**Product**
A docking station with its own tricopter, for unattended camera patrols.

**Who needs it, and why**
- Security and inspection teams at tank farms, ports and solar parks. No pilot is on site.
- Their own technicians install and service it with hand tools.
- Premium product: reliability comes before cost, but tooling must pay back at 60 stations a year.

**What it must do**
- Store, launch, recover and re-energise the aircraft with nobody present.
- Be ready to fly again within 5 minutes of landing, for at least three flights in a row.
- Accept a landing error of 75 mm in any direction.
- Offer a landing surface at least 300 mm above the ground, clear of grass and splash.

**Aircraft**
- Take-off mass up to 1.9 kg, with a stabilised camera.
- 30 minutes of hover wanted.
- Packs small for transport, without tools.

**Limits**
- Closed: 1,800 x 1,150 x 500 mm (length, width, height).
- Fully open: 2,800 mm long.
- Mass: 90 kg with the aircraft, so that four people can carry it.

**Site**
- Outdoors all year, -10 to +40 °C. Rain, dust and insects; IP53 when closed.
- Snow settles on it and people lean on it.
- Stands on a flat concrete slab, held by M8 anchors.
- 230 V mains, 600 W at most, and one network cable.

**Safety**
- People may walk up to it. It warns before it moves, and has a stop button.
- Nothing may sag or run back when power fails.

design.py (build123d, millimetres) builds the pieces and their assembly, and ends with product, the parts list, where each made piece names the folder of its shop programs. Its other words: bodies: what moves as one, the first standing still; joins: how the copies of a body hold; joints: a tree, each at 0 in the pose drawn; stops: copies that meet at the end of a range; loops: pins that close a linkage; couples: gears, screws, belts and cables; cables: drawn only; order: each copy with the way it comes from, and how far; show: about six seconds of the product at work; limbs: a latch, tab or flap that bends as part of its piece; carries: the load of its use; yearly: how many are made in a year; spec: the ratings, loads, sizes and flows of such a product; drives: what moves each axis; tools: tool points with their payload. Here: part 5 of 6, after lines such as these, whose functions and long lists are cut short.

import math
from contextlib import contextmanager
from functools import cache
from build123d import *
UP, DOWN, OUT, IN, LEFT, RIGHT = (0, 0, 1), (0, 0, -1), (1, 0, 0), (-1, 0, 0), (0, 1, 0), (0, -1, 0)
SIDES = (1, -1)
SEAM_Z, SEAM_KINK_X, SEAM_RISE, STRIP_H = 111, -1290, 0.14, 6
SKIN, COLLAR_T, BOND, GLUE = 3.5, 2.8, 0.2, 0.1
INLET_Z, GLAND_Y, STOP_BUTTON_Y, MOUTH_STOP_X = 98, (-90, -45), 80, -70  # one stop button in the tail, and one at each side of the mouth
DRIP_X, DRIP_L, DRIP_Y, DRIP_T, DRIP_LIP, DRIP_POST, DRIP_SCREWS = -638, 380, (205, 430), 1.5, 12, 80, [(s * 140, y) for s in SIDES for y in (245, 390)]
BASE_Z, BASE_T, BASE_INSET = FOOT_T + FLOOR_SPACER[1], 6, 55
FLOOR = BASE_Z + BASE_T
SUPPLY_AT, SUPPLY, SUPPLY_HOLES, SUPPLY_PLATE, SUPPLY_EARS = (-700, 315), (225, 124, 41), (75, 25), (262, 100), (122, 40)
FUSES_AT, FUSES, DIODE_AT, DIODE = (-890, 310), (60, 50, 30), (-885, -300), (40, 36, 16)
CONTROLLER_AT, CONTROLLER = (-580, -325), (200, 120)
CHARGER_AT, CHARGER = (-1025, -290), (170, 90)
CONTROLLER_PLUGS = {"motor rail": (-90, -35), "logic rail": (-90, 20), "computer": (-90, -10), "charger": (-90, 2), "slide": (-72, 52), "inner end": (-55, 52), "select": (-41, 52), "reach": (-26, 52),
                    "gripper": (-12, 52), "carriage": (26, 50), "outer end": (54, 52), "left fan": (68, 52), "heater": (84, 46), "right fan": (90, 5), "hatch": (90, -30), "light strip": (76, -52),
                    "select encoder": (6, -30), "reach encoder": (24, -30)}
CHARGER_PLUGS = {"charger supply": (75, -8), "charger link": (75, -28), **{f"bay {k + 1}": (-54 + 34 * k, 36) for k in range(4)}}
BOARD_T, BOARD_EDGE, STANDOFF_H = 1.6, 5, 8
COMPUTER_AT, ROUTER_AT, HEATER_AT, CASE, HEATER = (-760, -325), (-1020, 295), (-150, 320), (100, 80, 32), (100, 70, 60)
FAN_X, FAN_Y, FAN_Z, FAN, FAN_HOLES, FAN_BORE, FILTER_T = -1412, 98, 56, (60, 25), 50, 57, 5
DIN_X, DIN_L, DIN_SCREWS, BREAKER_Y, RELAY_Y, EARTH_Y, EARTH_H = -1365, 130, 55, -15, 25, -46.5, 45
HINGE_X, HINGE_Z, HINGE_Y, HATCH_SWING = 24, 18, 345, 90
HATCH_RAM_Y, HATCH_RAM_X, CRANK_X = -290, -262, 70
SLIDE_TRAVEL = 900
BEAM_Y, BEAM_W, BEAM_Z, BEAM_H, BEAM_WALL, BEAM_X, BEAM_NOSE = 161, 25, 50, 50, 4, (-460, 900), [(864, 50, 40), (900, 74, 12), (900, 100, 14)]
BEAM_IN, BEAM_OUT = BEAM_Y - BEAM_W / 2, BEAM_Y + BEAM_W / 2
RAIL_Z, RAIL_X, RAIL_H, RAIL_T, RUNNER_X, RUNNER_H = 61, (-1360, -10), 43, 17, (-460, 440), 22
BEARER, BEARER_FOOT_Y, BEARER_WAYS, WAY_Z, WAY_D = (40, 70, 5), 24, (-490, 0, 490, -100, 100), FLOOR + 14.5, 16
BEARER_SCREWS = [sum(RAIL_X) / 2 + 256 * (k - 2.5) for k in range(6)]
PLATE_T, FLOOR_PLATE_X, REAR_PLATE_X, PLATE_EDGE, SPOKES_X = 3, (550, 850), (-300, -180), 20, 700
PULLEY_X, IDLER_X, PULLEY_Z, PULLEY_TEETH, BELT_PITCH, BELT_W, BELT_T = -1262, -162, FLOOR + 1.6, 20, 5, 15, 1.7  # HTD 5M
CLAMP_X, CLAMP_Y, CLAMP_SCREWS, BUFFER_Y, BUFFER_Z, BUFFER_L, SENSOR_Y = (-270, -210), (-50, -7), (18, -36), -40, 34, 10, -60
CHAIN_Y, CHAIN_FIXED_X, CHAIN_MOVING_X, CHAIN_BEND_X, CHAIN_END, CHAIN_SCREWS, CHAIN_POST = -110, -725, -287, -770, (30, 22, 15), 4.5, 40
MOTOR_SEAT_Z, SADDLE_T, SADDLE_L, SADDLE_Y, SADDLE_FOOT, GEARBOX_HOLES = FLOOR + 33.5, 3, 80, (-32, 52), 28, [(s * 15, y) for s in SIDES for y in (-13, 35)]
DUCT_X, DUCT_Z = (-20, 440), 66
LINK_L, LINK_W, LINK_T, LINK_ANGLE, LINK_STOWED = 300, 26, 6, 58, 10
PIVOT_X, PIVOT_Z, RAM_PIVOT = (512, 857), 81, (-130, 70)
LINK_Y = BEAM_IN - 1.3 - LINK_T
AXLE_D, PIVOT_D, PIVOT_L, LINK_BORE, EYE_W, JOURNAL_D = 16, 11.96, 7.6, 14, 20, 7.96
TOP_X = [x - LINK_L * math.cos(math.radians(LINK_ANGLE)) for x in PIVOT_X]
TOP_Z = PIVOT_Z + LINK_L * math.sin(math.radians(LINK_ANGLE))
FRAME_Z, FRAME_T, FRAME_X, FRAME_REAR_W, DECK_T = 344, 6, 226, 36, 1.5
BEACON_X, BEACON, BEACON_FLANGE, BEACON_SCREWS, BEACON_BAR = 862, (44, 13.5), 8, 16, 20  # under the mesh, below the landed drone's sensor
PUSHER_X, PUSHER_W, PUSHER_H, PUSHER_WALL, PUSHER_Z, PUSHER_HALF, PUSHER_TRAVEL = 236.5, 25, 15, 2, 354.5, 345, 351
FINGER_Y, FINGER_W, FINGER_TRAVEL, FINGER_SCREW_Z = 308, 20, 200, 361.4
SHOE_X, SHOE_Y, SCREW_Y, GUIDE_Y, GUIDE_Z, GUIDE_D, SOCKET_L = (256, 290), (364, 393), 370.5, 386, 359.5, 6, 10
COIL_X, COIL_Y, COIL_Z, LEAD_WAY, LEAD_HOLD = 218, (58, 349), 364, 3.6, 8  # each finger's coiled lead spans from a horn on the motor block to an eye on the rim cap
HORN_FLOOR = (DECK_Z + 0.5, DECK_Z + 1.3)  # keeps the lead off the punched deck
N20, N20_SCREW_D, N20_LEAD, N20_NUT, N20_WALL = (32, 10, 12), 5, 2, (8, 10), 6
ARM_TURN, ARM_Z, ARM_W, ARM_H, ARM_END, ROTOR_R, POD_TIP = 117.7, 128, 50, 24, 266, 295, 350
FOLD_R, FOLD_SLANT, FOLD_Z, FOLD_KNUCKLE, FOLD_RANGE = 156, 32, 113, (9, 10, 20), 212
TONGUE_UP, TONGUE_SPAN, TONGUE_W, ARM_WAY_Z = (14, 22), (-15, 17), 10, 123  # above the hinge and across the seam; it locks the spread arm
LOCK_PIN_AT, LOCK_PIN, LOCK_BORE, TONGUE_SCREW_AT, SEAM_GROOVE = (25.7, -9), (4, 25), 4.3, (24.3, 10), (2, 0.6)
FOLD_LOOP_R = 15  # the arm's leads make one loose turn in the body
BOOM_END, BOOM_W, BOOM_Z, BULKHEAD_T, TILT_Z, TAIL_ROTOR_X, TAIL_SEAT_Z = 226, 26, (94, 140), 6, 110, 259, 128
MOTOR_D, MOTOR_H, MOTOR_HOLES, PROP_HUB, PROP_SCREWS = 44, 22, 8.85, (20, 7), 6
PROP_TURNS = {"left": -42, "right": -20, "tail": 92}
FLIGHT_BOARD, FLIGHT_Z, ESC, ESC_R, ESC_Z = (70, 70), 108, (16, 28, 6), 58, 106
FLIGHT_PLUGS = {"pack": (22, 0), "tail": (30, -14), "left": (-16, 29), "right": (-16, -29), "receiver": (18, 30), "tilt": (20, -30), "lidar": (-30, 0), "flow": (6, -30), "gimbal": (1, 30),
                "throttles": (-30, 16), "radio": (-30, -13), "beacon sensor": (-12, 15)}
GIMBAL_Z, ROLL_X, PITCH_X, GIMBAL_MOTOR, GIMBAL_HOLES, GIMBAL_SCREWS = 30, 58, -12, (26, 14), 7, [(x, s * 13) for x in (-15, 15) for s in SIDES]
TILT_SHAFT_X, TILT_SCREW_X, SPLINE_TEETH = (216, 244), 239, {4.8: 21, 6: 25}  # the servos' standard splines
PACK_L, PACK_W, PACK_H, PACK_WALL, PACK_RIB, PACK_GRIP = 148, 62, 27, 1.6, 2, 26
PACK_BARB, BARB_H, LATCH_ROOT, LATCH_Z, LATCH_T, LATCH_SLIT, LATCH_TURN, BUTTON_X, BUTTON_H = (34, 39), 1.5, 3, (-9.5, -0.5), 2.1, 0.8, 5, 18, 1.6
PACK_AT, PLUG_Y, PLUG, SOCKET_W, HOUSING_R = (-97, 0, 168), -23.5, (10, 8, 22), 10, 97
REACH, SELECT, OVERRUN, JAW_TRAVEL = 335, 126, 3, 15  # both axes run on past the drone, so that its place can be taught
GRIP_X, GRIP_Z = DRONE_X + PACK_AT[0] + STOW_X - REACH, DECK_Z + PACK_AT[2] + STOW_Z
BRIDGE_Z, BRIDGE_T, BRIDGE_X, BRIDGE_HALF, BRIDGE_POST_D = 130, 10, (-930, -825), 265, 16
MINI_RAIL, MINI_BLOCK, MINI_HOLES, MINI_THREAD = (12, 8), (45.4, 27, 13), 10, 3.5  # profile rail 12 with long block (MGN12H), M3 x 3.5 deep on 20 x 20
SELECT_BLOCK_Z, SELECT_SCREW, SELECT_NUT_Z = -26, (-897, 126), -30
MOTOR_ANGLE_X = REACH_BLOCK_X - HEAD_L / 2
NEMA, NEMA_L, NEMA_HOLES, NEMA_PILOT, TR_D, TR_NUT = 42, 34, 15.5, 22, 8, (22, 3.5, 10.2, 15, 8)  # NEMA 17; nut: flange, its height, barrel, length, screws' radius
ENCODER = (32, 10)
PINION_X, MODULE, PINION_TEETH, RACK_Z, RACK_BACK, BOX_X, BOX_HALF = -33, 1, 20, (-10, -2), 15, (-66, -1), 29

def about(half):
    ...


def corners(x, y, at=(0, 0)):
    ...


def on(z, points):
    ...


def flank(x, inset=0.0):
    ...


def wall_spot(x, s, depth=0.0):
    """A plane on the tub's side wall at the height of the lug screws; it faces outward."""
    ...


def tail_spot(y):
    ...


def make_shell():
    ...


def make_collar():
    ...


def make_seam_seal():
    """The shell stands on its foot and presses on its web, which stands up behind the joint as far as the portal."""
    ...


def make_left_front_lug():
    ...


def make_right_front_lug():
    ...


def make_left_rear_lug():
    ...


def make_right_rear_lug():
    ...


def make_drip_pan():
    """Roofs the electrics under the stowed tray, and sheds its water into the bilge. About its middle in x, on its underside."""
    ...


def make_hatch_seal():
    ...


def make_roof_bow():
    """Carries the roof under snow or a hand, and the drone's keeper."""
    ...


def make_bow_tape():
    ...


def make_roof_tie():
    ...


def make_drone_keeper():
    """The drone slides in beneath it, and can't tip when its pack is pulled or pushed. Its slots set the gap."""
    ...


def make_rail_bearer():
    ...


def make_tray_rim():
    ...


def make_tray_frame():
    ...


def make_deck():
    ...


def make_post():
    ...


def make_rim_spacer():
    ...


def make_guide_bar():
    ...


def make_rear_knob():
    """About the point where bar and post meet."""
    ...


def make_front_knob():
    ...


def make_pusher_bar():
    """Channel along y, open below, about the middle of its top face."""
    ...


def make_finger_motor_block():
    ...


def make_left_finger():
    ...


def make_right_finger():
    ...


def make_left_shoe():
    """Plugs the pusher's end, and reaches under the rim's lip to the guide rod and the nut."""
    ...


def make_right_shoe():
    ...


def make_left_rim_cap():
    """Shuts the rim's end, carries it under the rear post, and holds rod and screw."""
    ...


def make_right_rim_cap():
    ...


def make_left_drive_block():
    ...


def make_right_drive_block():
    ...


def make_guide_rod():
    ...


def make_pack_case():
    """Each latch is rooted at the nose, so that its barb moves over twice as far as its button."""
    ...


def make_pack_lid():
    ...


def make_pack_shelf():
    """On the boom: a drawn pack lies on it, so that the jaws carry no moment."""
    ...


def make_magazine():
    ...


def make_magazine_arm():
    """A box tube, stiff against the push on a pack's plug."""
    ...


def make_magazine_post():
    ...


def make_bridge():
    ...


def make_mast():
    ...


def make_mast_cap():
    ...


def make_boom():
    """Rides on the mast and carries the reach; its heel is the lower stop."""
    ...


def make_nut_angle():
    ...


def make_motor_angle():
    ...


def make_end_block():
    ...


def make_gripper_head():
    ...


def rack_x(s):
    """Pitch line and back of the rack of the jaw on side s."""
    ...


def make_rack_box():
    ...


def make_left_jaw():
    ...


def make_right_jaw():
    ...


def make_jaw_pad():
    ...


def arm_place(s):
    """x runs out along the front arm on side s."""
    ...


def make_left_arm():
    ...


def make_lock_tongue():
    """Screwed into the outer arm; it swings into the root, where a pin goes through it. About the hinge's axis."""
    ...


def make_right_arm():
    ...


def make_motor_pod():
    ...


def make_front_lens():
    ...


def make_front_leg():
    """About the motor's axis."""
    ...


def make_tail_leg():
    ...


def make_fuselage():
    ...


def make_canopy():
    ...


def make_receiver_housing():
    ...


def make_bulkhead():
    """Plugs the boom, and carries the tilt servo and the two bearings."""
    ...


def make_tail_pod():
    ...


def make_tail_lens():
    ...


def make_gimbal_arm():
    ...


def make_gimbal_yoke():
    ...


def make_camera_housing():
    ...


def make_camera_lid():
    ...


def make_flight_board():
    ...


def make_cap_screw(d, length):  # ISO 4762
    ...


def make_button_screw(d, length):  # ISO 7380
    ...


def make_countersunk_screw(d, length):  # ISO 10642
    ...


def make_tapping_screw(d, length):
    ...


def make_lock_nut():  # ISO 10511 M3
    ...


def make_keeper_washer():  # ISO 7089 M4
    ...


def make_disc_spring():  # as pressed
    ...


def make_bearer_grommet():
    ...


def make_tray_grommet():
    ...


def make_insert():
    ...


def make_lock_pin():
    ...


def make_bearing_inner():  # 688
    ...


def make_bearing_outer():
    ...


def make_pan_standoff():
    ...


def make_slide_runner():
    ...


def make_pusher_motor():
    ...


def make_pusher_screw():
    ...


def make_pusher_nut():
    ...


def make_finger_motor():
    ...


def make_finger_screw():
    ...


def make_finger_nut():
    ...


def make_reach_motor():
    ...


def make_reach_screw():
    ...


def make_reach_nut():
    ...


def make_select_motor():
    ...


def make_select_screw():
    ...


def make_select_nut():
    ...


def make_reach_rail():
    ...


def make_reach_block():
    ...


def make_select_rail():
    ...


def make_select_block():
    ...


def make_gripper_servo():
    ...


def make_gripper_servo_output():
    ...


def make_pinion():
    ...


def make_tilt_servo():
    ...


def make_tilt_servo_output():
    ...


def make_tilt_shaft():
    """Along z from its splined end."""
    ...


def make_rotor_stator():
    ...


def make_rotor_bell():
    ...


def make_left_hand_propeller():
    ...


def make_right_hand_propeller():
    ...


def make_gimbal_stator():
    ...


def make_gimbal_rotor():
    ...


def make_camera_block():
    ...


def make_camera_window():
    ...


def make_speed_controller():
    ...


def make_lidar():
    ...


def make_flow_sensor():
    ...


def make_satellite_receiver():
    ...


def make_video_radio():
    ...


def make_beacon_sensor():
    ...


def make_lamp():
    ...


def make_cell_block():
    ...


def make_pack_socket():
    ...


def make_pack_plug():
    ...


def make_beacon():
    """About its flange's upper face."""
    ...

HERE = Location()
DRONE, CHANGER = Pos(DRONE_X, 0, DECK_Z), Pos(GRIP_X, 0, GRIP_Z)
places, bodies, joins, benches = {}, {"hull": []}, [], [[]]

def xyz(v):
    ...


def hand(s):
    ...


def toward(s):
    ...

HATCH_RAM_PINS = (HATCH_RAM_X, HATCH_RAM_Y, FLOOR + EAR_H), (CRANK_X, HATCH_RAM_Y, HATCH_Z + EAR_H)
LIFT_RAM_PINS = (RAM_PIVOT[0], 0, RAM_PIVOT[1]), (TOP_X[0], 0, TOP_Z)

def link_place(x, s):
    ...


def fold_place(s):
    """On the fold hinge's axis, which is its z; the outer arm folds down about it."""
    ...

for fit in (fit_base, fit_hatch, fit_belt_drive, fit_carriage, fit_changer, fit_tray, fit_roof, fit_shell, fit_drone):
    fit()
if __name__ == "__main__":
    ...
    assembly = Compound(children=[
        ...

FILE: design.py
        *[at * make_slide_runner() for at in places["Slide runner"]],  # Slide runner
        *[at * make_rail_bearer() for at in places["Rail bearer"]],  # Rail bearer
        *[at * make_bearer_grommet() for at in places["Bearer grommet"]],  # Bearer grommet
        *[at * make_cap_screw(5, 10) for at in places["Cap screw M5x10"]],  # Cap screw M5x10
        *[at * make_tapping_screw(2.9, 13) for at in places["Tapping screw 2.9x13"]],  # Tapping screw 2.9x13
        *[at * make_pan_standoff() for at in places["Pan standoff"]],  # Pan standoff
        *[at * make_drip_pan() for at in places["Drip pan"]],  # Drip pan
        *[at * make_bridge() for at in places["Bridge"]],  # Bridge
        *[at * make_mast() for at in places["Mast"]],  # Mast
        *[at * make_magazine_post() for at in places["Magazine post"]],  # Magazine post
        *[at * make_cap_screw(5, 20) for at in places["Cap screw M5x20"]],  # Cap screw M5x20
        *[at * make_magazine() for at in places["Magazine"]],  # Magazine
        *[at * make_pack_plug() for at in places["Pack plug"]],  # Pack plug
        *[at * make_magazine_arm() for at in places["Magazine arm"]],  # Magazine arm
        *[at * make_cap_screw(5, 16) for at in places["Cap screw M5x16"]],  # Cap screw M5x16
        *[at * make_select_rail() for at in places["Select rail"]],  # Select rail
        *[at * make_cap_screw(3, 10) for at in places["Cap screw M3x10"]],  # Cap screw M3x10
        *[at * make_select_block() for at in places["Select block"]],  # Select block
        *[at * make_mast_cap() for at in places["Mast cap"]],  # Mast cap
        *[at * make_cap_screw(4, 12) for at in places["Cap screw M4x12"]],  # Cap screw M4x12
        *[at * make_boom() for at in places["Boom"]],  # Boom
        *[at * make_reach_rail() for at in places["Reach rail"]],  # Reach rail
        *[at * make_reach_block() for at in places["Reach block"]],  # Reach block
        *[at * make_cap_screw(3, 8) for at in places["Cap screw M3x8"]],  # Cap screw M3x8
        *[at * make_gripper_head() for at in places["Gripper head"]],  # Gripper head
        *[at * make_gripper_servo() for at in places["Gripper servo"]],  # Gripper servo
        *[at * make_gripper_servo_output() for at in places["Gripper servo output"]],  # Gripper servo output
        *[at * make_pinion() for at in places["Pinion"]],  # Pinion
        *[at * make_button_screw(3, 8) for at in places["Button screw M3x8"]],  # Button screw M3x8
        *[at * make_rack_box() for at in places["Rack box"]],  # Rack box
        *[at * make_left_jaw() for at in places["Left jaw"]],  # Left jaw
        *[at * make_jaw_pad() for at in places["Jaw pad"]],  # Jaw pad
        *[at * make_right_jaw() for at in places["Right jaw"]],  # Right jaw
        *[at * make_motor_angle() for at in places["Motor angle"]],  # Motor angle
        *[at * make_reach_motor() for at in places["Reach motor"]],  # Reach motor
        *[at * make_reach_screw() for at in places["Reach screw"]],  # Reach screw
        *[at * make_reach_nut() for at in places["Reach nut"]],  # Reach nut
        *[at * make_countersunk_screw(3, 8) for at in places["Countersunk screw M3x8"]],  # Countersunk screw M3x8
        *[at * make_end_block() for at in places["End block"]],  # End block
        *[at * make_pack_shelf() for at in places["Pack shelf"]],  # Pack shelf
        *[at * make_countersunk_screw(3, 12) for at in places["Countersunk screw M3x12"]],  # Countersunk screw M3x12
        *[at * make_countersunk_screw(3, 14) for at in places["Countersunk screw M3x14"]],  # Countersunk screw M3x14
        *[at * make_select_motor() for at in places["Select motor"]],  # Select motor
        *[at * make_select_screw() for at in places["Select screw"]],  # Select screw
        *[at * make_select_nut() for at in places["Select nut"]],  # Select nut
        *[at * make_nut_angle() for at in places["Nut angle"]],  # Nut angle
        *[at * make_pack_case() for at in places["Pack case"]],  # Pack case
        *[at * make_pack_socket() for at in places["Pack socket"]],  # Pack socket
        *[at * make_cell_block() for at in places["Cell block"]],  # Cell block
        *[at * make_pack_lid() for at in places["Pack lid"]],  # Pack lid
        *[at * make_tray_frame() for at in places["Tray frame"]],  # Tray frame
        *[at * make_beacon() for at in places["Beacon"]],  # Beacon
        *[at * make_countersunk_screw(3, 10) for at in places["Countersunk screw M3x10"]],  # Countersunk screw M3x10
        *[at * make_deck() for at in places["Deck"]],  # Deck
        *[at * make_tray_grommet() for at in places["Tray grommet"]],  # Tray grommet
        *[at * make_finger_motor_block() for at in places["Finger motor block"]],  # Finger motor block
        *[at * make_finger_motor() for at in places["Finger motor"]],  # Finger motor
        *[at * make_finger_screw() for at in places["Finger screw"]],  # Finger screw
        *[at * make_finger_nut() for at in places["Finger nut"]],  # Finger nut
        *[at * make_left_finger() for at in places["Left finger"]],  # Left finger
        *[at * make_right_finger() for at in places["Right finger"]],  # Right finger
        *[at * make_pusher_bar() for at in places["Pusher bar"]],  # Pusher bar
        *[at * make_left_shoe() for at in places["Left shoe"]],  # Left shoe
        *[at * make_right_shoe() for at in places["Right shoe"]],  # Right shoe
        *[at * make_tapping_screw(2.2, 9.5) for at in places["Tapping screw 2.2x9.5"]],  # Tapping screw 2.2x9.5
        *[at * make_left_rim_cap() for at in places["Left rim cap"]],  # Left rim cap
        *[at * make_guide_rod() for at in places["Guide rod"]],  # Guide rod
        *[at * make_left_drive_block() for at in places["Left drive block"]],  # Left drive block
        *[at * make_pusher_motor() for at in places["Pusher motor"]],  # Pusher motor
        *[at * make_pusher_screw() for at in places["Pusher screw"]],  # Pusher screw
        *[at * make_pusher_nut() for at in places["Pusher nut"]],  # Pusher nut
        *[at * make_right_rim_cap() for at in places["Right rim cap"]],  # Right rim cap
        *[at * make_right_drive_block() for at in places["Right drive block"]],  # Right drive block
        *[at * make_tapping_screw(2.9, 16) for at in places["Tapping screw 2.9x16"]],  # Tapping screw 2.9x16
        *[at * make_rim_spacer() for at in places["Rim spacer"]],  # Rim spacer
        *[at * make_tray_rim() for at in places["Tray rim"]],  # Tray rim
        *[at * make_post() for at in places["Post"]],  # Post
        *[at * make_cap_screw(4, 40) for at in places["Cap screw M4x40"]],  # Cap screw M4x40
        *[at * make_cap_screw(4, 45) for at in places["Cap screw M4x45"]],  # Cap screw M4x45
        *[at * make_guide_bar() for at in places["Guide bar"]],  # Guide bar
        *[at * make_rear_knob() for at in places["Rear knob"]],  # Rear knob
        *[at * make_front_knob() for at in places["Front knob"]],  # Front knob
        *[at * make_roof_bow() for at in places["Roof bow"]],  # Roof bow
        *[at * make_bow_tape() for at in places["Bow tape"]],  # Bow tape
        *[at * make_drone_keeper() for at in places["Drone keeper"]],  # Drone keeper
        *[at * make_keeper_washer() for at in places["Keeper washer"]],  # Keeper washer
        *[at * make_roof_tie() for at in places["Roof tie"]],  # Roof tie
        *[at * make_cap_screw(4, 20) for at in places["Cap screw M4x20"]],  # Cap screw M4x20
        *[at * make_hatch_seal() for at in places["Hatch seal"]],  # Hatch seal
        *[at * make_seam_seal() for at in places["Seam seal"]],  # Seam seal
        *[at * make_shell() for at in places["Shell"]],  # Shell
        *[at * make_collar() for at in places["Collar"]],  # Collar
        *[at * make_left_front_lug() for at in places["Left front lug"]],  # Left front lug
        *[at * make_insert() for at in places["Insert"]],  # Insert
        *[at * make_right_front_lug() for at in places["Right front lug"]],  # Right front lug
        *[at * make_left_rear_lug() for at in places["Left rear lug"]],  # Left rear lug
        *[at * make_right_rear_lug() for at in places["Right rear lug"]],  # Right rear lug
        *[at * make_countersunk_screw(4, 20) for at in places["Countersunk screw M4x20"]],  # Countersunk screw M4x20
        *[at * make_fuselage() for at in places["Fuselage"]],  # Fuselage
        *[at * make_speed_controller() for at in places["Speed controller"]],  # Speed controller
        *[at * make_video_radio() for at in places["Video radio"]],  # Video radio

        *[at * make_beacon_sensor() for at in places["Beacon sensor"]],  # Beacon sensor
        *[at * make_flight_board() for at in places["Flight board"]],  # Flight board
        *[at * make_lidar() for at in places["Lidar"]],  # Lidar
        *[at * make_flow_sensor() for at in places["Flow sensor"]],  # Flow sensor
        *[at * make_left_arm() for at in places["Left arm"]],  # Left arm
        *[at * make_lock_tongue() for at in places["Lock tongue"]],  # Lock tongue
        *[at * make_cap_screw(3, 45) for at in places["Cap screw M3x45"]],  # Cap screw M3x45
        *[at * make_disc_spring() for at in places["Disc spring"]],  # Disc spring
        *[at * make_lock_nut() for at in places["Lock nut"]],  # Lock nut
        *[at * make_lock_pin() for at in places["Lock pin"]],  # Lock pin
        *[at * make_motor_pod() for at in places["Motor pod"]],  # Motor pod
        *[at * make_lamp() for at in places["Lamp"]],  # Lamp
        *[at * make_front_lens() for at in places["Front lens"]],  # Front lens
        *[at * make_front_leg() for at in places["Front leg"]],  # Front leg
        *[at * make_rotor_stator() for at in places["Rotor stator"]],  # Rotor stator
        *[at * make_rotor_bell() for at in places["Rotor bell"]],  # Rotor bell
        *[at * make_cap_screw(3, 35) for at in places["Cap screw M3x35"]],  # Cap screw M3x35
        *[at * make_left_hand_propeller() for at in places["Left hand propeller"]],  # Left hand propeller
        *[at * make_button_screw(3, 10) for at in places["Button screw M3x10"]],  # Button screw M3x10
        *[at * make_right_arm() for at in places["Right arm"]],  # Right arm
        *[at * make_right_hand_propeller() for at in places["Right hand propeller"]],  # Right hand propeller
        *[at * make_bulkhead() for at in places["Bulkhead"]],  # Bulkhead
        *[at * make_tilt_servo() for at in places["Tilt servo"]],  # Tilt servo
        *[at * make_tilt_servo_output() for at in places["Tilt servo output"]],  # Tilt servo output
        *[at * make_bearing_outer() for at in places["Bearing outer"]],  # Bearing outer
        *[at * make_bearing_inner() for at in places["Bearing inner"]],  # Bearing inner
        *[at * make_tilt_shaft() for at in places["Tilt shaft"]],  # Tilt shaft
        *[at * make_cap_screw(2, 12) for at in places["Cap screw M2x12"]],  # Cap screw M2x12
        *[at * make_tail_pod() for at in places["Tail pod"]],  # Tail pod
        *[at * make_cap_screw(3, 12) for at in places["Cap screw M3x12"]],  # Cap screw M3x12
        *[at * make_tail_lens() for at in places["Tail lens"]],  # Tail lens
        *[at * make_tapping_screw(2.2, 6.5) for at in places["Tapping screw 2.2x6.5"]],  # Tapping screw 2.2x6.5
        *[at * make_tail_leg() for at in places["Tail leg"]],  # Tail leg
        *[at * make_gimbal_arm() for at in places["Gimbal arm"]],  # Gimbal arm
        *[at * make_gimbal_stator() for at in places["Gimbal stator"]],  # Gimbal stator
        *[at * make_gimbal_rotor() for at in places["Gimbal rotor"]],  # Gimbal rotor
        *[at * make_cap_screw(2, 8) for at in places["Cap screw M2x8"]],  # Cap screw M2x8
        *[at * make_gimbal_yoke() for at in places["Gimbal yoke"]],  # Gimbal yoke
        *[at * make_cap_screw(2, 6) for at in places["Cap screw M2x6"]],  # Cap screw M2x6
        *[at * make_camera_housing() for at in places["Camera housing"]],  # Camera housing
        *[at * make_cap_screw(2, 5) for at in places["Cap screw M2x5"]],  # Cap screw M2x5
        *[at * make_camera_block() for at in places["Camera block"]],  # Camera block
        *[at * make_camera_lid() for at in places["Camera lid"]],  # Camera lid
        *[at * make_camera_window() for at in places["Camera window"]],  # Camera window
        *[at * make_receiver_housing() for at in places["Receiver housing"]],  # Receiver housing
        *[at * make_satellite_receiver() for at in places["Satellite receiver"]],  # Satellite receiver
        *[at * make_canopy() for at in places["Canopy"]],  # Canopy
    ])


# The product

ALU, SHEET, SINTERED, STAINLESS = "aluminium 6061-T6", "aluminium 5052-H32", "PA12", "stainless steel 304"
BLACK, PALE, DARK, GREY = "black anodised", "aluminium", "black plastic", "light grey plastic"
MADE = {
    ("ASA", "white paint"): ["Shell"],
    ("ASA", "#17191c plastic"): ["Collar", "Tub", "Hatch skin", "Tray rim"],
    ("ASA", "white plastic"): ["Left sill", "Right sill"],
    (SHEET, "white paint"): ["Hatch liner"],
    (SHEET, "#3c3f42 paint"): ["Deck"],
    (SHEET, PALE): ["Actuator ear", "Motor saddle", "Pack shelf", "Drip pan"],
    (ALU, BLACK): ["Base frame", "Portal", "Left beam", "Right beam", "Floor plate", "Rear plate", "Link", "Tray spine", "Tray frame", "Pusher bar", "Rail bearer",
                   "Foot", "Ground pad", "Hinge knuckle", "Hinge leaf", "Portal angle", "Hatch frame", "Side brace", "Roof bow", "Roof tie"],
    (ALU, PALE): ["Link axle", "Link tie", "Stop angle", "Post", "Supply plate", "Rim spacer", "Bridge", "Bridge post", "Mast", "Mast cap", "Boom", "Nut angle", "Motor angle", "Magazine arm",
                  "Magazine post"],
    ("mild steel S235", "zinc steel"): ["Sensor flag"],
    ("aluminium 7075-T6", PALE): ["Guide bar"],
    ("stainless steel 420", "stainless steel"): ["Actuator axle", "Idler pin"],
    ("stainless steel 303", "stainless steel"): ["Guide rod"],
    (SINTERED, DARK): ["Left front lug", "Right front lug", "Left rear lug", "Right rear lug", "Belt clamp", "Rear knob", "Front knob", "Finger motor block", "Left finger", "Right finger",
                       "Left shoe", "Right shoe", "Left rim cap", "Right rim cap", "Left drive block", "Right drive block", "Magazine", "End block", "Gripper head", "Rack box", "Left jaw",
                       "Right jaw", "Drone keeper", "Motor pod", "Front leg", "Tail leg", "Bulkhead", "Tail pod", "Gimbal arm", "Gimbal yoke", "Camera housing", "Camera lid", "Receiver housing",
                       "Air box", "Lock tongue"],
    ("resin", "clear"): ["Front lens", "Tail lens"],
    (SINTERED, GREY): ["Fuselage", "Canopy", "Left arm", "Right arm", "Pack case", "Pack lid"],
    ("acetal (POM)", DARK): ["Tip bumper"],
    ("rubber", "black rubber"): ["Jaw pad"],
    ("foam", "black foam"): ["Hatch filter"],
    ("FR4", "green"): ["Controller board", "Charger board", "Flight board"],
}
STANDARDS = {"Cap": "ISO4762", "Button": "ISO7380", "Countersunk": "ISO10642", "Hexagon": "ISO4017", "Tapping": "TAPPING"}
PITCH = {2: 0.4, 3: 0.5, 4: 0.7, 5: 0.8, 16: 1, 20: 1.5}


def thread(d, points, way, depth, male=False):
    return [{"male": male, "d": d, "pitch": PITCH[d], "from": xyz(p), "to": xyz(Vector(p) + Vector(way) * depth)} for p in points]


def bought(what, material, finish, parts):
    """One thing as it is sold; parts: name, grams, and threads if it has any."""
    return {name: {"bought": what, "material": material, "finish": finish, "grams": grams, **({"threads": threads[0]} if threads else {})} for name, grams, *threads in parts}


STEPPER_THREADS = thread(3, on(0, corners(NEMA_HOLES, NEMA_HOLES)), DOWN, 5)
NUT_THREADS = thread(3, [(s * TR_NUT[4], 0, 0) for s in SIDES], DOWN, TR_NUT[1])
BLOCK_THREADS = thread(3, on(MINI_BLOCK[2], corners(MINI_HOLES, MINI_HOLES)), DOWN, MINI_THREAD)
BOUGHT = {
    **{name: {"bought": f"{STANDARDS[name.split()[0]]} {name.split()[2]}", "finish": "stainless steel"} for name in places if name.split()[0] in STANDARDS},
    **{name: {"bought": what} for name, what in (("Set screw", "ISO4026 M4x6"), ("Lock nut", "ISO10511 M3"), ("Insert", "INSERT M4x8"),
                                                ("Rest nut", "ISO4032 M5"), ("Keeper washer", "ISO7089 M4"), ("Bearing inner", "BEARING 688"), ("Bearing outer", "BEARING 688"))},
    "Pin clip": {"bought": "DIN6799 4", "finish": "stainless steel"},
    **bought("grooved clevis pin 6 x 49, hardened", "stainless steel 420", "stainless steel", [("Hinge pin", 12)]),
    **bought("quick-release detent pin 4 x 25 with button head", STAINLESS, "stainless steel", [("Lock pin", 3)]),
    **bought("round spacer M5 x 3, outside 10", STAINLESS, "stainless steel", [("Washer", 1.3)]),
    **bought("round spacer M5 x 4, outside 10", "aluminium", PALE, [("Floor spacer", 0.6)]),
    **bought("self-adhesive sealing spacer M4 x 8, outside 20, EPDM", "rubber", "black rubber", [("Lug pad", 3)]),
    **bought("EPDM sponge washer 10 x 18 x 6", "foam", "black foam", [("Floor ring", 0.2)]),
    **bought("one-way drain plug for a hole of 8, silicone, with slit valve", "silicone", "black rubber", [("Drain valve", 0.4)]),
    **bought("self-adhesive hollow D seal 10 x 10, EPDM sponge, 40 N a metre at 30 %", "foam", "black foam", [("Hatch seal", 45)]),
    **bought("self-adhesive L seal 12 x 6, EPDM", "rubber", "black rubber", [("Seam seal", 130)]),
    **bought("self-adhesive EPDM foam tape 10 x 6", "foam", "black foam", [("Bow tape", 10)]),
    **bought("acrylic bonding tape 25 x 1.1", "rubber", "grey rubber", [("Frame tape", 40)]),
    **bought("acrylic bonding tape 3 x 1.1", "rubber", "grey rubber", [("Rim tape", 4)]),
    **bought("shaft circlip DIN 471 16 x 1, groove 15.2 x 1.1", "stainless spring steel 301", "stainless steel", [("Axle clip", 0.76)]),
    **bought("toothed lock washer DIN 6798 A 4.3", "spring steel", "zinc steel", [("Toothed washer", 0.1)]),
    **bought("disc spring 8 x 3.2 x 0.5, 350 N", "stainless spring steel 301", "stainless steel", [("Disc spring", 0.2)]),
    **bought("self-adhesive EPDM foam tape 6 x 6", "foam", "black foam", [("Portal tape", 10)]),
    **bought("grooved clevis pin 6 x 23", STAINLESS, "stainless steel", [("Clevis pin", 6)]),
    **bought("flanged polymer bush 12 x 14 x 7", "acetal (POM)", DARK, [("Link bush", 0.7)]),
    **bought("flanged polymer bush 6 x 8 x 6", "acetal (POM)", DARK, [("Hinge bush", 0.3)]),
    **{name: piece for d, height, name, grams in ((3, STANDOFF_H, "Standoff", 1.5), (3, CHAIN_POST, "Chain standoff", 8), (4, DRIP_POST, "Pan standoff", 28))
       for piece in bought(f"hexagon standoff M{d} x {height}, male and female", "brass", "nickel",
                           [(name, grams, thread(d, [(0, 0, 0)], DOWN, 5, True) + thread(d, [(0, 0, height)], DOWN, 2 * d))]).values()},
    **bought("end bracket of a drag chain 10 x 16, radius 38, 620 long", "PA6", DARK, [("Drag chain end", 4)]),
    **bought("rubber buffer 15 x 10 with M4 stud", "rubber", "black rubber", [("Buffer", 4, thread(4, [(0, 0, 0)], DOWN, 6, True))]),
    **bought("rubber grommet 16 x 5", "rubber", "black rubber", [("Bearer grommet", 1)]),
    **bought("rubber grommet 8 x 7.5", "rubber", "black rubber", [("Tray grommet", 0.4)]),
    **bought("ring terminal M4, 1.5 mm2", "copper", "tin", [("Earth tag", 1)]),
    **bought("side-bending LED strip 24 V 20 W, IP67", "PVC", "#3a46ff plastic", [("Light strip", 150)]),
    **bought("telescopic ball slide 43, 900 stroke", "steel", "zinc steel",
             [("Slide rail", 4300, thread(5, [(x - sum(RAIL_X) / 2, RAIL_T, 0) for x in BEARER_SCREWS], RIGHT, 5)), ("Slide runner", 1050)]),
    **bought("timing pulley HTD 5M, 20 teeth, bore 10", "aluminium", PALE, [("Drive pulley", 42, thread(4, [(10, 0, 24)], IN, 5))]),
    **bought("toothed idler HTD 5M, 20 teeth, with ball bearings, bore 8", "aluminium", PALE, [("Idler pulley", 45)]),
    **bought("open timing belt HTD 5M x 15, 2300 long", "rubber", "black rubber", [("Belt", 140)]),
    **bought("worm gear motor 24 V 40 W, 60 rpm, 1.6 N m, with encoder", "steel", "zinc steel", [("Slide motor", 720, thread(4, on(0, GEARBOX_HOLES), UP, 7)), ("Slide motor shaft", 35)]),
    **bought("linear actuator 24 V 30 W, 500 N, 120 stroke, self-locking, with position potentiometer and end switches", "aluminium", PALE, [("Hatch actuator", 720), ("Hatch actuator rod", 130)]),
    **bought("linear actuator 24 V 60 W, 1000 N, 220 stroke, self-locking, with encoder and end switches", "aluminium", BLACK, [("Lift actuator", 950), ("Lift actuator rod", 220)]),
    **bought("high-power N20 gear motor 12 V 3 W, 50:1, 480 rpm at 0.016 N m, with encoder, lead screw Tr5 x 2 x 399 and nut", "steel", "stainless steel", [("Pusher motor", 14), ("Pusher screw", 50), ("Pusher nut", 3)]),
    **bought("high-power N20 gear motor 12 V 3 W, 50:1, 480 rpm at 0.016 N m, with encoder, lead screw Tr5 x 2 x 232 and nut", "steel", "stainless steel", [("Finger motor", 14), ("Finger screw", 30), ("Finger nut", 3)]),
    **bought("stepper NEMA 17, 24 V 1.2 A, with encoder, lead screw Tr8 x 8 and nut", "steel", "steel", [("Reach motor", 235, STEPPER_THREADS), ("Reach screw", 132), ("Reach nut", 14, NUT_THREADS)]),
    **bought("stepper NEMA 17, 24 V 1.2 A, with encoder, lead screw Tr8 x 2 and nut", "steel", "steel", [("Select motor", 235, STEPPER_THREADS), ("Select screw", 65), ("Select nut", 14, NUT_THREADS)]),
    **bought("profile rail 12 x 385 with long block", "steel", "steel", [("Reach rail", 250), ("Reach block", 54, BLOCK_THREADS)]),
    **bought("profile rail 12 x 173 with long block", "steel", "steel", [("Select rail", 110), ("Select block", 54, BLOCK_THREADS)]),
    **bought("standard servo 6 V 6 W, metal gears, 0.33 N m steady, 1 N m at stall", "PA6", DARK, [("Gripper servo", 52), ("Gripper servo output", 3, thread(3, [(0, 0, 8.3)], DOWN, 7))]),
    **bought("servo pinion, module 1, 20 teeth, 25-tooth spline", "brass", "brass", [("Pinion", 18)]),
    **bought("micro servo 5 V 4 W, 0.18 N m, metal gears", "PA6", DARK, [("Tilt servo", 13), ("Tilt servo output", 1, thread(2, [(0, 0, 8)], DOWN, 7))]),
    **bought("servo shaft 8 x 28, 21-tooth spline, cross hole M3", "aluminium", PALE, [("Tilt shaft", 3, thread(3, [(0, JOURNAL_D / 2, TILT_SCREW_X - TILT_SHAFT_X[0])], RIGHT, JOURNAL_D))]),
    **bought("brushless outrunner motor 3510, 14.4 V 250 W, 600 Kv, with Hall sensor", "aluminium", BLACK, [("Rotor stator", 48, thread(3, on(0, corners(MOTOR_HOLES, MOTOR_HOLES)), UP, 5)),
                                                                                   ("Rotor bell", 30, thread(3, [(0, s * PROP_SCREWS, MOTOR_H) for s in SIDES], DOWN, 4.5))]),
    **bought("carbon propeller 12 x 4.4, left hand", "carbon", DARK, [("Left hand propeller", 12)]),
    **bought("carbon propeller 12 x 4.4, right hand", "carbon", DARK, [("Right hand propeller", 12)]),
    **bought("hollow-shaft gimbal motor 2204, 14.4 V 4 W, with magnetic encoder", "aluminium", BLACK, [("Gimbal stator", 13, thread(2, [(s * GIMBAL_HOLES, 0, 0) for s in SIDES], UP, 5)),
              ("Gimbal rotor", 9, thread(2, [(0, s * GIMBAL_HOLES, GIMBAL_MOTOR[1]) for s in SIDES], DOWN, 3.7))]),
    **bought("zoom camera block 5 V 3 W", "PC", DARK, [("Camera block", 70)]),
    **bought("glass window 30 x 2", "glass", "clear", [("Camera window", 3)]),
    **bought("brushless speed controller 4S 30 A, with rotor parking and lamp output", "FR4", DARK, [("Speed controller", 7)]),
    **bought("lidar module 5 V 0.4 W", "PC", DARK, [("Lidar", 5)]),
    **bought("optical flow sensor with downward lidar 5 V 0.5 W", "PC", DARK, [("Flow sensor", 5)]),
    **bought("satellite receiver with compass and patch aerial 5 V 0.3 W", "FR4", PALE, [("Satellite receiver", 10)]),
    **bought("video and data radio with encoder, recorder and aerial 5 V 3 W", "aluminium", BLACK, [("Video radio", 25)]),
    **bought("infrared beacon tracking sensor 5 V 0.3 W", "PC", DARK, [("Beacon sensor", 3)]),
    **bought("LED navigation lamp 5 V 0.3 W", "PC", "white plastic", [("Lamp", 0.3)]),
    **bought("lithium-ion battery 4S 14.4 V 5 Ah 60 A, cells 21700, with balancing protection board, SMBus, thermistor and warming film", "lithium polymer", "silver plastic", [("Cell block", 305)]),
    **bought("blade battery socket, 8 poles, keyed, 60 A", "PA6", DARK, [("Pack socket", 5)]),
    **bought("blade battery plug, 8 poles, keyed, 60 A", "PA6", DARK, [("Pack plug", 5)]),
    **bought("enclosed power supply 230 V to 24 V 600 W", "aluminium", PALE, [("Power supply", 1300, thread(4, on(0, corners(*SUPPLY_HOLES)), UP, 6))]),
    **bought("blade fuse block with negative bar 24 V, fuses of 15, 10 and 10 A", "PA6", DARK, [("Fuse block", 90)]),
    **bought("ideal diode module 24 V 15 A", "aluminium", PALE, [("Blocking diode", 35)]),
    **bought("fanless computer 24 V 15 W", "aluminium", BLACK, [("Computer", 400)]),
    **bought("cellular router with drone video and data radio 24 V 8 W", "aluminium", PALE, [("Router", 320)]),
    **bought("PTC cabinet heater 24 V 100 W, IP54, with thermostat and thermal fuse", "aluminium", PALE, [("Heater", 450)]),
    **bought("fan 60 x 25, 24 V 3 W", "PBT-GF30", DARK, [("Fan", 60)]),
    **bought("filter mat 60 x 60 x 5", "foam", "black foam", [("Air filter", 1)]),
    **bought("mounting rail EN 60715 35 x 7.5", "steel", "zinc steel", [("Din rail", 42)]),
    **bought("residual-current breaker with main switch 230 V 6 A", "PA6", GREY, [("Breaker", 300)]),
    **bought("earth terminal 2.5 mm2 for mounting rail, four wires", "PA6", "green plastic", [("Earth terminal", 16)]),
    **bought("safety relay 24 V 2 W, contacts 20 A", "PA6", "yellow plastic", [("Safety relay", 180)]),
    **bought("cable gland M20 x 1.5", "PA6", DARK, [("Cable gland", 10, thread(20, [(0, 0, 0)], DOWN, 10, True))]),
    **bought("lock nut M20 x 1.5", "PA6", DARK, [("Gland nut", 2, thread(20, [(0, 0, 0)], UP, 5))]),
    **bought("emergency stop button 16 mm, 24 V, IP65", "PA6", "red plastic", [("Stop button", 22, thread(16, [(0, 0, 0)], DOWN, 12, True))]),
    **bought("panel nut M16 x 1", "PA6", DARK, [("Stop button nut", 2, thread(16, [(0, 0, 0)], UP, 5))]),
    **bought("flat inductive sensor 24 V 0.2 W, NPN, 4 mm range, IP67", "PBT-GF30", DARK, [("End sensor", 15)]),
    **bought("infrared landing beacon 12 V 2 W, IP67", "aluminium", BLACK, [("Beacon", 35, thread(3, [(0, s * BEACON_SCREWS, 0) for s in SIDES], DOWN, 6))]),
    **bought("self-adhesive cable duct 25 x 15", "PVC", DARK, [("Cable duct", 70)]),
}


def joint(name, kind, base, moves, at, axis, span=None, **more):
    return {"name": name, "type": kind, "on": base, "moves": moves, "at": xyz(at), "axis": xyz(axis), **({"range": list(span)} if span else {}), **more}


def joint_at(name, kind, base, moves, copy, span=None, turn=1, **more):
    """A joint along the z axis of a copy."""
    piece, number = copy.rsplit("-", 1)
    at = Plane(places[piece][int(number) - 1])
    return joint(name, kind, base, moves, at.origin, at.z_dir * turn, span, **more)


def heading(pins):
    return (Vector(pins[1]) - Vector(pins[0])).normalized()


LIFT = LINK_STOWED - LINK_ANGLE
PARKED = {f"{which} rotor": -PROP_TURNS[which] for which in ("left", "right")}  # the front blades go through the mouth lengthwise; the tail's stay across
STOWED, FLYING, GRIP = {**PARKED, "lift": LIFT, "slide": -SLIDE_TRAVEL}, {"take-off": 300}, round(math.degrees(JAW_TRAVEL / (MODULE * PINION_TEETH / 2)), 2)
UNLATCHED = {"left latch": LATCH_TURN, "right latch": LATCH_TURN}
HANDS = [(k + 1, s, hand(s).lower()) for k, s in enumerate(SIDES)]
JOINTS = [
    joint("hatch", "hinge", "hull", "hatch", (HINGE_X, 0, HINGE_Z), RIGHT, (0, HATCH_SWING), after=STOWED),
    joint("hatch actuator", "hinge", "hull", "hatch actuator", HATCH_RAM_PINS[0], LEFT),
    joint("hatch rod", "slide", "hatch actuator", "hatch rod", HATCH_RAM_PINS[1], heading(HATCH_RAM_PINS), (-99, 0)),
    joint("slide", "slide", "hull", "carriage", (0, 0, RAIL_Z), OUT, (-SLIDE_TRAVEL, 0), after={**PARKED, "lift": LIFT}),
    joint_at("drive pulley", "hinge", "hull", "drive pulley", "Drive pulley-1"),
    joint_at("idler", "hinge", "hull", "idler", "Idler pulley-1"),
    joint("lift", "hinge", "carriage", "rear links", (PIVOT_X[0], 0, PIVOT_Z), LEFT, (LIFT, 0)),
    joint("front links", "hinge", "carriage", "front links", (PIVOT_X[1], 0, PIVOT_Z), LEFT),
    joint("tray", "hinge", "rear links", "tray", (TOP_X[0], 0, TOP_Z), LEFT),
    joint("lift actuator", "hinge", "carriage", "lift actuator", LIFT_RAM_PINS[0], LEFT),
    joint("lift rod", "slide", "lift actuator", "lift rod", LIFT_RAM_PINS[1], heading(LIFT_RAM_PINS), (-199.5, 0)),
    joint("pusher", "slide", "tray", "pusher", (SHOE_X[0], GUIDE_Y, GUIDE_Z), OUT, (0, PUSHER_TRAVEL)),
    *[j for k, s, which in HANDS for j in (
        joint_at(f"{which} pusher screw", "hinge", "tray", f"{which} pusher screw", f"Pusher screw-{k}"),
        joint_at(f"{which} finger", "slide", "pusher", f"{which} finger", f"Finger nut-{k}", (0, FINGER_TRAVEL), -1),
        joint_at(f"{which} finger screw", "hinge", "pusher", f"{which} finger screw", f"Finger screw-{k}"))],
    joint_at("select", "slide", "hull", "boom", "Select nut-1", (-SELECT, OVERRUN)),
    joint_at("select screw", "hinge", "hull", "select screw", "Select screw-1"),
    joint_at("reach", "slide", "boom", "gripper", "Reach nut-1", (0, REACH + OVERRUN)),
    joint_at("reach screw", "hinge", "boom", "reach screw", "Reach screw-1"),
    joint_at("grip", "hinge", "gripper", "pinion", "Gripper servo-1", (0, GRIP)),
    *[joint(f"{which} jaw", "slide", "gripper", f"{which} jaw", (GRIP_X + rack_x(s)[0], 0, GRIP_Z), toward(-s), (0, JAW_TRAVEL)) for k, s, which in HANDS],
    joint("take-off", "slide", "tray", "drone", DRONE.position, UP, (0, 300), loose=True, holds_by="load"),
    joint("pack", "slide", "drone", "pack", (DRONE * Pos(PACK_AT)).position, IN, (0, PACK_L), comes_out=True, after=UNLATCHED),
    *[j for k, s, which in HANDS for j in (
        joint_at(f"{which} lock", "slide", "drone", f"{which} lock", f"Lock pin-{k}", (0, LOCK_PIN[1]), comes_out=True),
        joint(f"{which} fold", "hinge", "drone", f"{which} arm", fold_place(s).position, Plane(fold_place(s)).z_dir, (0, FOLD_RANGE), after={**FLYING, f"{which} lock": LOCK_PIN[1]},
              holds_by=[f"{hand(s)} arm-1", "Fuselage-1"]),
        joint_at(f"{which} rotor", "hinge", f"{which} arm", f"{which} rotor", f"Rotor stator-{k}"))],
    joint_at("tail tilt", "hinge", "drone", "tail pod", "Tilt servo-1", about(25)),
    joint_at("tail rotor", "hinge", "tail pod", "tail rotor", "Rotor stator-3"),
    joint_at("gimbal roll", "hinge", "drone", "yoke", "Gimbal stator-1", about(25), after=FLYING),
    joint_at("gimbal pitch", "hinge", "yoke", "camera", "Gimbal stator-2", (0, 90), after=FLYING),
]


def screw_couple(name, drive, lead, piece, k=1):
    return {"follows": name, "drive": drive, "ratio": 360 / lead, "between": [f"{piece} screw-{k}", f"{piece} nut-{k}"], "unit": True}


def drive(name, fixed, moving, rated, peak, speed, brake):
    return {"joint": name, "by": [fixed, moving], "rated": rated, "peak": peak, "speed": speed, "brake": brake}


def stop(name, at, one, other):
    return {"joint": name, "at": at, "between": [one, other]}


def cable(d, colour, *way, frame=HERE):
    """way: a body's name, then the points that lie on it, and so on."""
    body, marks = "hull", []
    for item in way:
        if isinstance(item, str):
            body = item
        else:
            marks.append((body, (frame * Pos(item)).position))
    runs = [(b[1] - a[1]).normalized() for a, b in zip(marks, marks[1:])]
    return {"d": d, "finish": f"{colour} rubber", "through": [[b, xyz(p), xyz((u + v).normalized())] for (b, p), u, v in zip(marks, runs[:1] + runs, runs + runs[-1:])]}


def pair(d, apart, *way, frame=HERE):
    """A red and a black lead side by side."""
    shifted = lambda s: [item if isinstance(item, str) else tuple(Vector(item) + Vector(apart) * (s * d / 2)) for item in way]
    return [cable(d, colour, *shifted(s), frame=frame) for colour, s in (("red", 1), ("black", -1))]


def plug(name, rise=22):
    """Out of a socket on the controller or the charger, and straight up."""
    at, (x, y) = (CONTROLLER_AT, CONTROLLER_PLUGS[name]) if name in CONTROLLER_PLUGS else (CHARGER_AT, CHARGER_PLUGS[name])
    return [(at[0] + x, at[1] + y, FLOOR + STANDOFF_H + BOARD_T + z) for z in (0, rise)]


def flight_plug(name, rise=9):
    return [(*FLIGHT_PLUGS[name], FLIGHT_Z + BOARD_T + z) for z in (0, rise)]


def through_bearer(k, s, dx=0, dz=0):
    """From outside the rails inward."""
    return [(sum(RAIL_X) / 2 + BEARER_WAYS[k] + dx, s * y, WAY_Z + dz) for y in (222, 203, 184, 165)]


def under_belt(dx, dz):
    """From the left side of the floor to the right."""
    x = sum(RAIL_X) / 2 + 2 * dx
    return [*through_bearer(1, 1, dx, dz), *[(x, y, BASE_Z + 3.5) for y in (120, 95, 0, -95, -120)], *through_bearer(1, -1, dx, dz)[::-1]]


def round_idler(dx, dz):
    """From the right side of the floor to the left."""
    return [*through_bearer(2, -1, dx, dz), (-110 + 2 * dx, -70, 24 + dz), (-110 + 2 * dx, 70, 24 + dz), *through_bearer(2, 1, dx, dz)[::-1]]


def stop_back(s, aside):
    """On the back of the stop button at the mouth on side s."""
    return tuple(wall_spot(MOUTH_STOP_X, s).from_local_coords((aside, 0, -34)))


def along_portal(s):
    """From that button through the side brace's window and behind the portal's angle, to the gap between slides and portal."""
    return [stop_back(s, 3.5), *[(x, s * y, z) for x, y, z in ((-66, 415, 90), (-58, 396, 66), (-46, 382, 36), (-40, 362, 22), (-37, 334, 19), (-14, 300, 18.5), (-3.5, 260, 18.5), (-3.5, 200, 18.5))]]


def to_tail(y, z):
    """Along the right rail, under the drip pan."""
    return [(x, y, z) for x in (-730, -880, -1100)]


def behind_bridge(k):
    """From under the right drip pan, up and inward."""
    y, x = -272 - 6 * k, -942 - 6 * k
    return [(-690, y, 76), (-830, y - 8, 80), (-905, y - 16, 108), (x, -250, 138), (x, -120, 146)]


def drag_chain(y=CHAIN_Y):
    """From its fixed end round the bend to the carriage."""
    low, high = FLOOR + CHAIN_END[2] / 2, BEAM_Z + CHAIN_POST + CHAIN_END[2] / 2
    r = (high - low) / 2
    bend = [(CHAIN_BEND_X - r * math.sin(a), y, low + r - r * math.cos(a)) for a in (math.radians(30 * k) for k in range(7))]
    return [(CHAIN_FIXED_X - CHAIN_END[0] / 2, y, low), (CHAIN_BEND_X + 12, y, low), *bend, (CHAIN_BEND_X + 12, y, high), (CHAIN_BEND_X + 24, y, high),
            "carriage", (CHAIN_MOVING_X - CHAIN_END[0] / 2, y, high)]


def to_carriage(aside):
    """From the controller through the drag chain, in which the tray's and the lift's leads lie side by side."""
    y = CHAIN_Y + aside
    return [*[(x + aside, *rest) for x, *rest in (*plug("carriage"), (-562, -262, 62), (-578, -246, 50))], *through_bearer(4, -1, aside), (-598 + aside, y - 18, 25), (-640, y, 23), (-700, y, 23),
            *drag_chain(y), (-265, y, 98), (-232 - aside, y + 18, 86), CARRIAGE_JUNCTION]


def out_of_tray(s, z=0):
    """From the tray's junction under its spine on side s, behind the links; to the right it crosses above the actuator."""
    return ["tray", TRAY_JUNCTION, *(OVER_ACTUATOR if s < 0 else []), (305, s * 140, 316 + z), (308, s * 178, 316 + z), (345, s * 200, 324 + z)]


def to_finger(s):
    """Under the tray to the rim cap's eye, and from there, coiled, above the deck to the horn behind the pusher."""
    horn, eye = COIL_Y
    return [*out_of_tray(s, -3)[:-1], (285, s * 230, 326), (235, s * 335, 332), (COIL_X + 3, s * (eye - 2), 336), (COIL_X, s * eye, FRAME_Z), (COIL_X, s * eye, COIL_Z - 7), (COIL_X, s * (eye - 7), COIL_Z),
            "pusher", (COIL_X, s * (horn + 6), COIL_Z), (COIL_X, s * horn, COIL_Z - 6), (COIL_X + 5, s * horn, HORN_FLOOR[1] + 0.8), (PUSHER_X - 3, s * horn, HORN_FLOOR[1] + 0.8), (PUSHER_X, s * (horn + 1), 357),
            (PUSHER_X, s * (FINGER_Y - FINGER_TRAVEL - N20_WALL - N20[0]), FINGER_SCREW_Z)]


def in_duct(z):
    return [(x, BEAM_IN - 7.5, z) for x in (DUCT_X[0] - 15, DUCT_X[0], sum(DUCT_X) / 2, DUCT_X[1] - 15, DUCT_X[1])]


def up_link(along, y):
    return tuple((link_place(PIVOT_X[0], 1) * Pos(along, -13, y - LINK_Y)).position)


def along_arm(s, *end):
    """From the speed controller through one loose turn, which pays out as the arm folds."""
    at = lambda r, z, aside=0: tuple((arm_place(s) * Pos(r, -s * aside, z)).position)
    turn = [at(ESC_R + 8 + FOLD_LOOP_R * math.sin(k * math.pi / 4), ESC_Z + 4 + 2 * k, FOLD_LOOP_R * (1 - math.cos(k * math.pi / 4))) for k in range(9)]
    return ["drone", *turn, at(95, ARM_Z - 2), at(FOLD_R - 42, ARM_WAY_Z), at(FOLD_R - 22, ARM_WAY_Z), f"{hand(s).lower()} arm", at(FOLD_R + 22, ARM_WAY_Z),
            at(FOLD_R + 42, ARM_WAY_Z), at(ARM_END - 30, ARM_Z), at(ROTOR_R - 12, ARM_Z), *[at(*p) for p in end]]


TERMINAL_Z, SUPPLY_X, SUPPLY_Z = FLOOR + 50, SUPPLY_AT[0] - SUPPLY[0] / 2 + 8, FLOOR + PLATE_T + 22
FUSE_Z, DIODE_Z = FLOOR + FUSES[2], FLOOR + DIODE[2]
IN_GLAND = [[tuple(tail_spot(y).offset(v).origin) for v in (40, 20, -11, -18)] for y in GLAND_Y]
MAINS = [(-1640, GLAND_Y[0], 4), (-1560, GLAND_Y[0], 55), *IN_GLAND[0], (-1418, -72, 103)]
CARRIAGE_JUNCTION, TRAY_JUNCTION, OVER_ACTUATOR = (-210, -45, 62), (322, 110, 318), [(290, 85, 330), (256, 40, 339), (250, 0, 339), (256, -40, 339)]
FAN_LEAD, REACH_MOTOR_X = (FAN_X + FILTER_T + FAN[1] / 2, FAN_Y + FAN[0] / 2, 40), GRIP_X + MOTOR_ANGLE_X - 4 - NEMA_L
TO_GIMBAL = ["drone", *flight_plug("gimbal"), (28, 22, 127), (41, 13, 116), (39, 6, 102), (27, 0, 95)]
TO_ROLL = [(24, 0, 87), (24, 0, 73), (42, 11, 64)]
TO_PITCH = [*TO_ROLL, (64, 10, 48), (67, 0, GIMBAL_Z + 3), (ROLL_X, 0, GIMBAL_Z), "yoke", (40, 0, GIMBAL_Z), (35, 8, GIMBAL_Z + 6), (25, 38, GIMBAL_Z + 14)]
TO_CAMERA = [*TO_PITCH, (0, 47, GIMBAL_Z + 6), (PITCH_X, 45, GIMBAL_Z), (PITCH_X, 38, GIMBAL_Z), "camera", (PITCH_X, 16, GIMBAL_Z)]
TO_TAIL_POD = ["drone", (ESC_R + 8, 0, ESC_Z + 4), (85, 2, 122), (150, 5.5, BOOM_Z[1] - 7), (200, 5.5, BOOM_Z[1] - 7), (BOOM_END + BULKHEAD_T, 5.5, BOOM_Z[1] - 7), "tail pod"]
# Supply rails
# 230 V, 3 A: gland, residual-current breaker, supply. The earth core goes to the earth terminal, and from there to the supply and to its own screw and toothed washer on the base frame.
# The supply's 24 V, 25 A go to the fuse block.
# 24 V logic, fuse 10 A: controller (heater 4 A, fans, light strip and end sensors on its MOSFETs and inputs) and computer, which feeds the router over the network cable.
# 24 V charger, fuse 10 A, through the blocking diode, so that the packs don't feed back: four bays of 16.8 V, 5 A, two at a time; each reads its pack's cells and temperature by SMBus.
# A cold pack's own board first feeds its warming film, 1.5 A, from the bay, and takes charge from 5 C.
# 24 V motors, fuse 15 A, through the safety relay, which any of the three stop buttons in series drops: H-bridges for hatch (1.9 A at most), slide (3.2 A) and lift (2.9 A), stepper drivers for select and reach (1.2 A).
# 12 V, 3 A and 6 V, 2 A from converters on the motor rail: bridges of the four centring motors (0.64 A at most) and the beacon; the gripper's servo.
# Thin branches have resettable fuses of their own on the controller. Its sounder warns before anything moves, and a drive that stalls is reversed.
# Encoders and the hatch's potentiometer share their motor's cable; the steppers' encoders have their own. Worm and screws lock themselves, so there are no brakes to feed.
# Drone, 14.4 V, 50 A from the pack through the flight board: three speed controllers (17 A), two gimbal drivers (0.3 A); 5 V, 3 A for servo, camera, radio, lidar, flow sensor, beacon sensor
# and receiver. Each lamp's leads lie in its motor's cable.
CABLES = [
    cable(8, "black", *MAINS, (DIN_X - 32, -35, 92), (DIN_X - 32, -30, TERMINAL_Z)),
    cable(3, "green", *MAINS, (DIN_X - 32, EARTH_Y - 3, 86), (DIN_X - 28, EARTH_Y, FLOOR + EARTH_H)),
    cable(3, "green", (DIN_X - 8, EARTH_Y, FLOOR + EARTH_H), (DIN_X - 6, EARTH_Y - 4, 74), (DIN_X + 3, -62, 66), (DIN_X + 9, -67, 32), (DIN_X + 10, -75, 19.5), (DIN_X + 10, -88, FLOOR + 2.7)),
    cable(3, "green", (DIN_X + 28, EARTH_Y, FLOOR + EARTH_H), (DIN_X + 30, EARTH_Y + 4, 95), (-1325, 60, 126), (-1285, 198, 120), (-1158, 310, 54), (-1020, 349, 35), (-860, 350, 70), (SUPPLY_X - 8, 346, 62),
          (SUPPLY_X, 346, SUPPLY_Z)),
    cable(7, "grey", (DIN_X + 32, -30, TERMINAL_Z), (DIN_X + 32, -22, 100), (-1330, 60, 122), (-1290, 200, 118), (-1160, 315, 50), (-1020, 355, 35), (-860, 360, 70), (SUPPLY_X - 8, 360, 62), (SUPPLY_X, 360, SUPPLY_Z)),
    cable(8, "red", (SUPPLY_X, 315, SUPPLY_Z), (SUPPLY_X - 6, 315, 66), (-836, 315, 82), (-862, 315, 66), (FUSES_AT[0] + 25, 315, FUSE_Z)),
    cable(6, "red", (FUSES_AT[0] - 25, 328, FUSE_Z), (-922, 328, 64), (-960, 322, 70), (-1020, 310, 62), (-1160, 280, 70), (-1275, 190, 112), (-1320, 70, 110), (DIN_X + 32, RELAY_Y + 6, 92), (DIN_X + 32, RELAY_Y + 5, TERMINAL_Z)),
    cable(6, "red", (DIN_X + 32, RELAY_Y - 5, TERMINAL_Z), (DIN_X + 34, RELAY_Y - 8, 92), (-1310, -40, 118), (-1270, -200, 114), (-1150, -320, 55), (-1020, -358, 40), (-840, -370, 56), (-700, -368, 68), *plug("motor rail")[::-1]),

    cable(4, "grey", tuple(tail_spot(STOP_BUTTON_Y).offset(-34).origin), (-1415, STOP_BUTTON_Y - 2, 100), (DIN_X - 32, 45, 92), (DIN_X - 32, RELAY_Y, 78), (DIN_X - 32, RELAY_Y, TERMINAL_Z)),
    cable(4, "grey", tuple(tail_spot(STOP_BUTTON_Y + 5).offset(-34).origin), (-1416, 92, 102), (-1412, 120, 104), (-1418, 180, 100), (-1380, 285, 84), (-1290, 344, 70),
          *[(x, flank(x, 14), 66) for x in (-1150, -1000, -830, -600, -400, -240)], (-160, 456, 68), (-112, 432, 80), (-90, 424, 90), stop_back(1, -3.5)),
    cable(4, "grey", *along_portal(1), *along_portal(-1)[::-1]),
    cable(6, "red", (FUSES_AT[0] - 10, 292, FUSE_Z), (-896, 288, 72), (-866, 282, 82), (-828, 270, 80), (-802, 234, 70), (-762, 230, 58), (-715, 243, 42), *under_belt(3.5, -2), (-678, -255, 48), (-672, -290, 66),
          *plug("logic rail")[::-1]),
    cable(6, "red", (FUSES_AT[0] + 10, 292, FUSE_Z), (-876, 288, 64), (-855, 279, 70), (-826, 264, 68), (-804, 232, 56), (-765, 229, 44), (-722, 238, 33), *under_belt(-3.5, -2), (-720, -262, 40), (-830, -275, 55),
          (-864, -287, 52), (DIODE_AT[0] + 15, -287, DIODE_Z)),
    cable(6, "red", (DIODE_AT[0] - 15, -287, DIODE_Z), (-904, -289, 52), (-927, -294, 66), *plug("charger supply")[::-1]),
    cable(6, "blue", (-1640, GLAND_Y[1], 3), (-1560, GLAND_Y[1], 55), *IN_GLAND[1], (-1415, -30, 118), (-1370, 60, 128), (-1290, 205, 128), (-1160, 270, 50), (-1100, 270, 32), (ROUTER_AT[0] - CASE[0] / 2, 270, 32)),
    cable(4, "blue", (ROUTER_AT[0] + CASE[0] / 2, 275, 32), (-930, 275, 32), (-850, 272, 32), (-825, 256, 32), (-805, 233, 32), (-765, 229, 32), (-715, 238, 38), *under_belt(0, 4), (-705, -255, 34), (-740, -268, 32),
          (-745, COMPUTER_AT[1] + CASE[1] / 2, 32)),
    cable(4, "grey", *plug("computer"), (-680, -340, 58), (-695, -345, 40), (COMPUTER_AT[0] + CASE[0] / 2, -345, 34)),
    cable(4, "grey", *plug("charger"), (-690, -300, 70), (-840, -325, 66), (-930, -325, 62), *plug("charger link")[::-1]),
    cable(5, "black", *plug("heater"), (-470, -262, 62), (-300, -250, 34), (-215, -250, 28), *round_idler(3, -2), (-185, 262, 32), (-180, HEATER_AT[1] - HEATER[1] / 2, 34)),
    cable(3, "black", *plug("left fan"), (-522, -255, 64), (-570, -214, 66), *to_tail(-210, 64), (-1340, -212, 36), (-1373, -198, 30), (-1371, -160, 26), (-1340, -132, 21), (-1314, -100, 19), (-1312, 0, 19),
          (-1314, 100, 19), (-1345, 136, 25), (-1386, 144, 37), FAN_LEAD),
    cable(3, "black", *plug("right fan"), (-502, -302, 70), (-540, -245, 74), (-590, -214, 72), *to_tail(-210, 70), (-1340, -214, 44), (-1375, -200, 40), (-1384, -165, 39), (-1393, -142, 40),
          (FAN_LEAD[0], -FAN_LEAD[1], FAN_LEAD[2])),
    *pair(1.6, OUT, *plug("light strip"), (-512, -400, 62), (-505, -440, 70), (-486, -460, 98), (-480, -flank(-480, SKIN - 0.4), SEAM_Z - 4)),
    cable(5, "black", *plug("hatch"), (-480, -372, 66), (-320, -365, 55), (-270, -335, 58), "hatch actuator", (HATCH_RAM_X + 20, HATCH_RAM_Y - 37, 60)),
    cable(6, "black", *plug("slide"), (-675, -250, 66), *to_tail(-222, 56), (-1150, -250, 34), *through_bearer(0, -1, -3), (-1205, -140, 29), (-1262, -138, 31), (-1284, -110, 50), (-1278, -60, 95), (PULLEY_X, 0, 108),
          (PULLEY_X, 95, 116), (PULLEY_X, 118, 102), (PULLEY_X, 119, MOTOR_SEAT_Z + 37)),
    cable(3, "black", *plug("inner end"), (-665, -240, 60), *to_tail(-213, 50), (-1155, -240, 30), *through_bearer(0, -1, 4), (-1200, -133, 22), (-1258, -131, 20), (-1272, -108, 20), (-1255, -84, 20), (-1160, -82, 20),
          (-1140, SENSOR_Y - 6, 20)),
    cable(3, "black", *plug("outer end"), (-512, -266, 64), (-460, -256, 66), (-300, -236, 38), (-212, -236, 34), *through_bearer(2, -1, 0, 4), (-235, -95, 21), (-240, SENSOR_Y - 6, 20)),
    cable(5, "black", *plug("select"), *behind_bridge(3), (-958, 60, 135), (-948, 115, 112), (SELECT_SCREW[0] - NEMA / 2, SELECT_SCREW[1], 105)),
    cable(3, "grey", *plug("select encoder"), (-595, -335, 70), *behind_bridge(4), (-964, 60, 128), (-948, 116, 96), (SELECT_SCREW[0] - ENCODER[0] / 2, SELECT_SCREW[1], BRIDGE_Z - NEMA_L - ENCODER[1] / 2)),
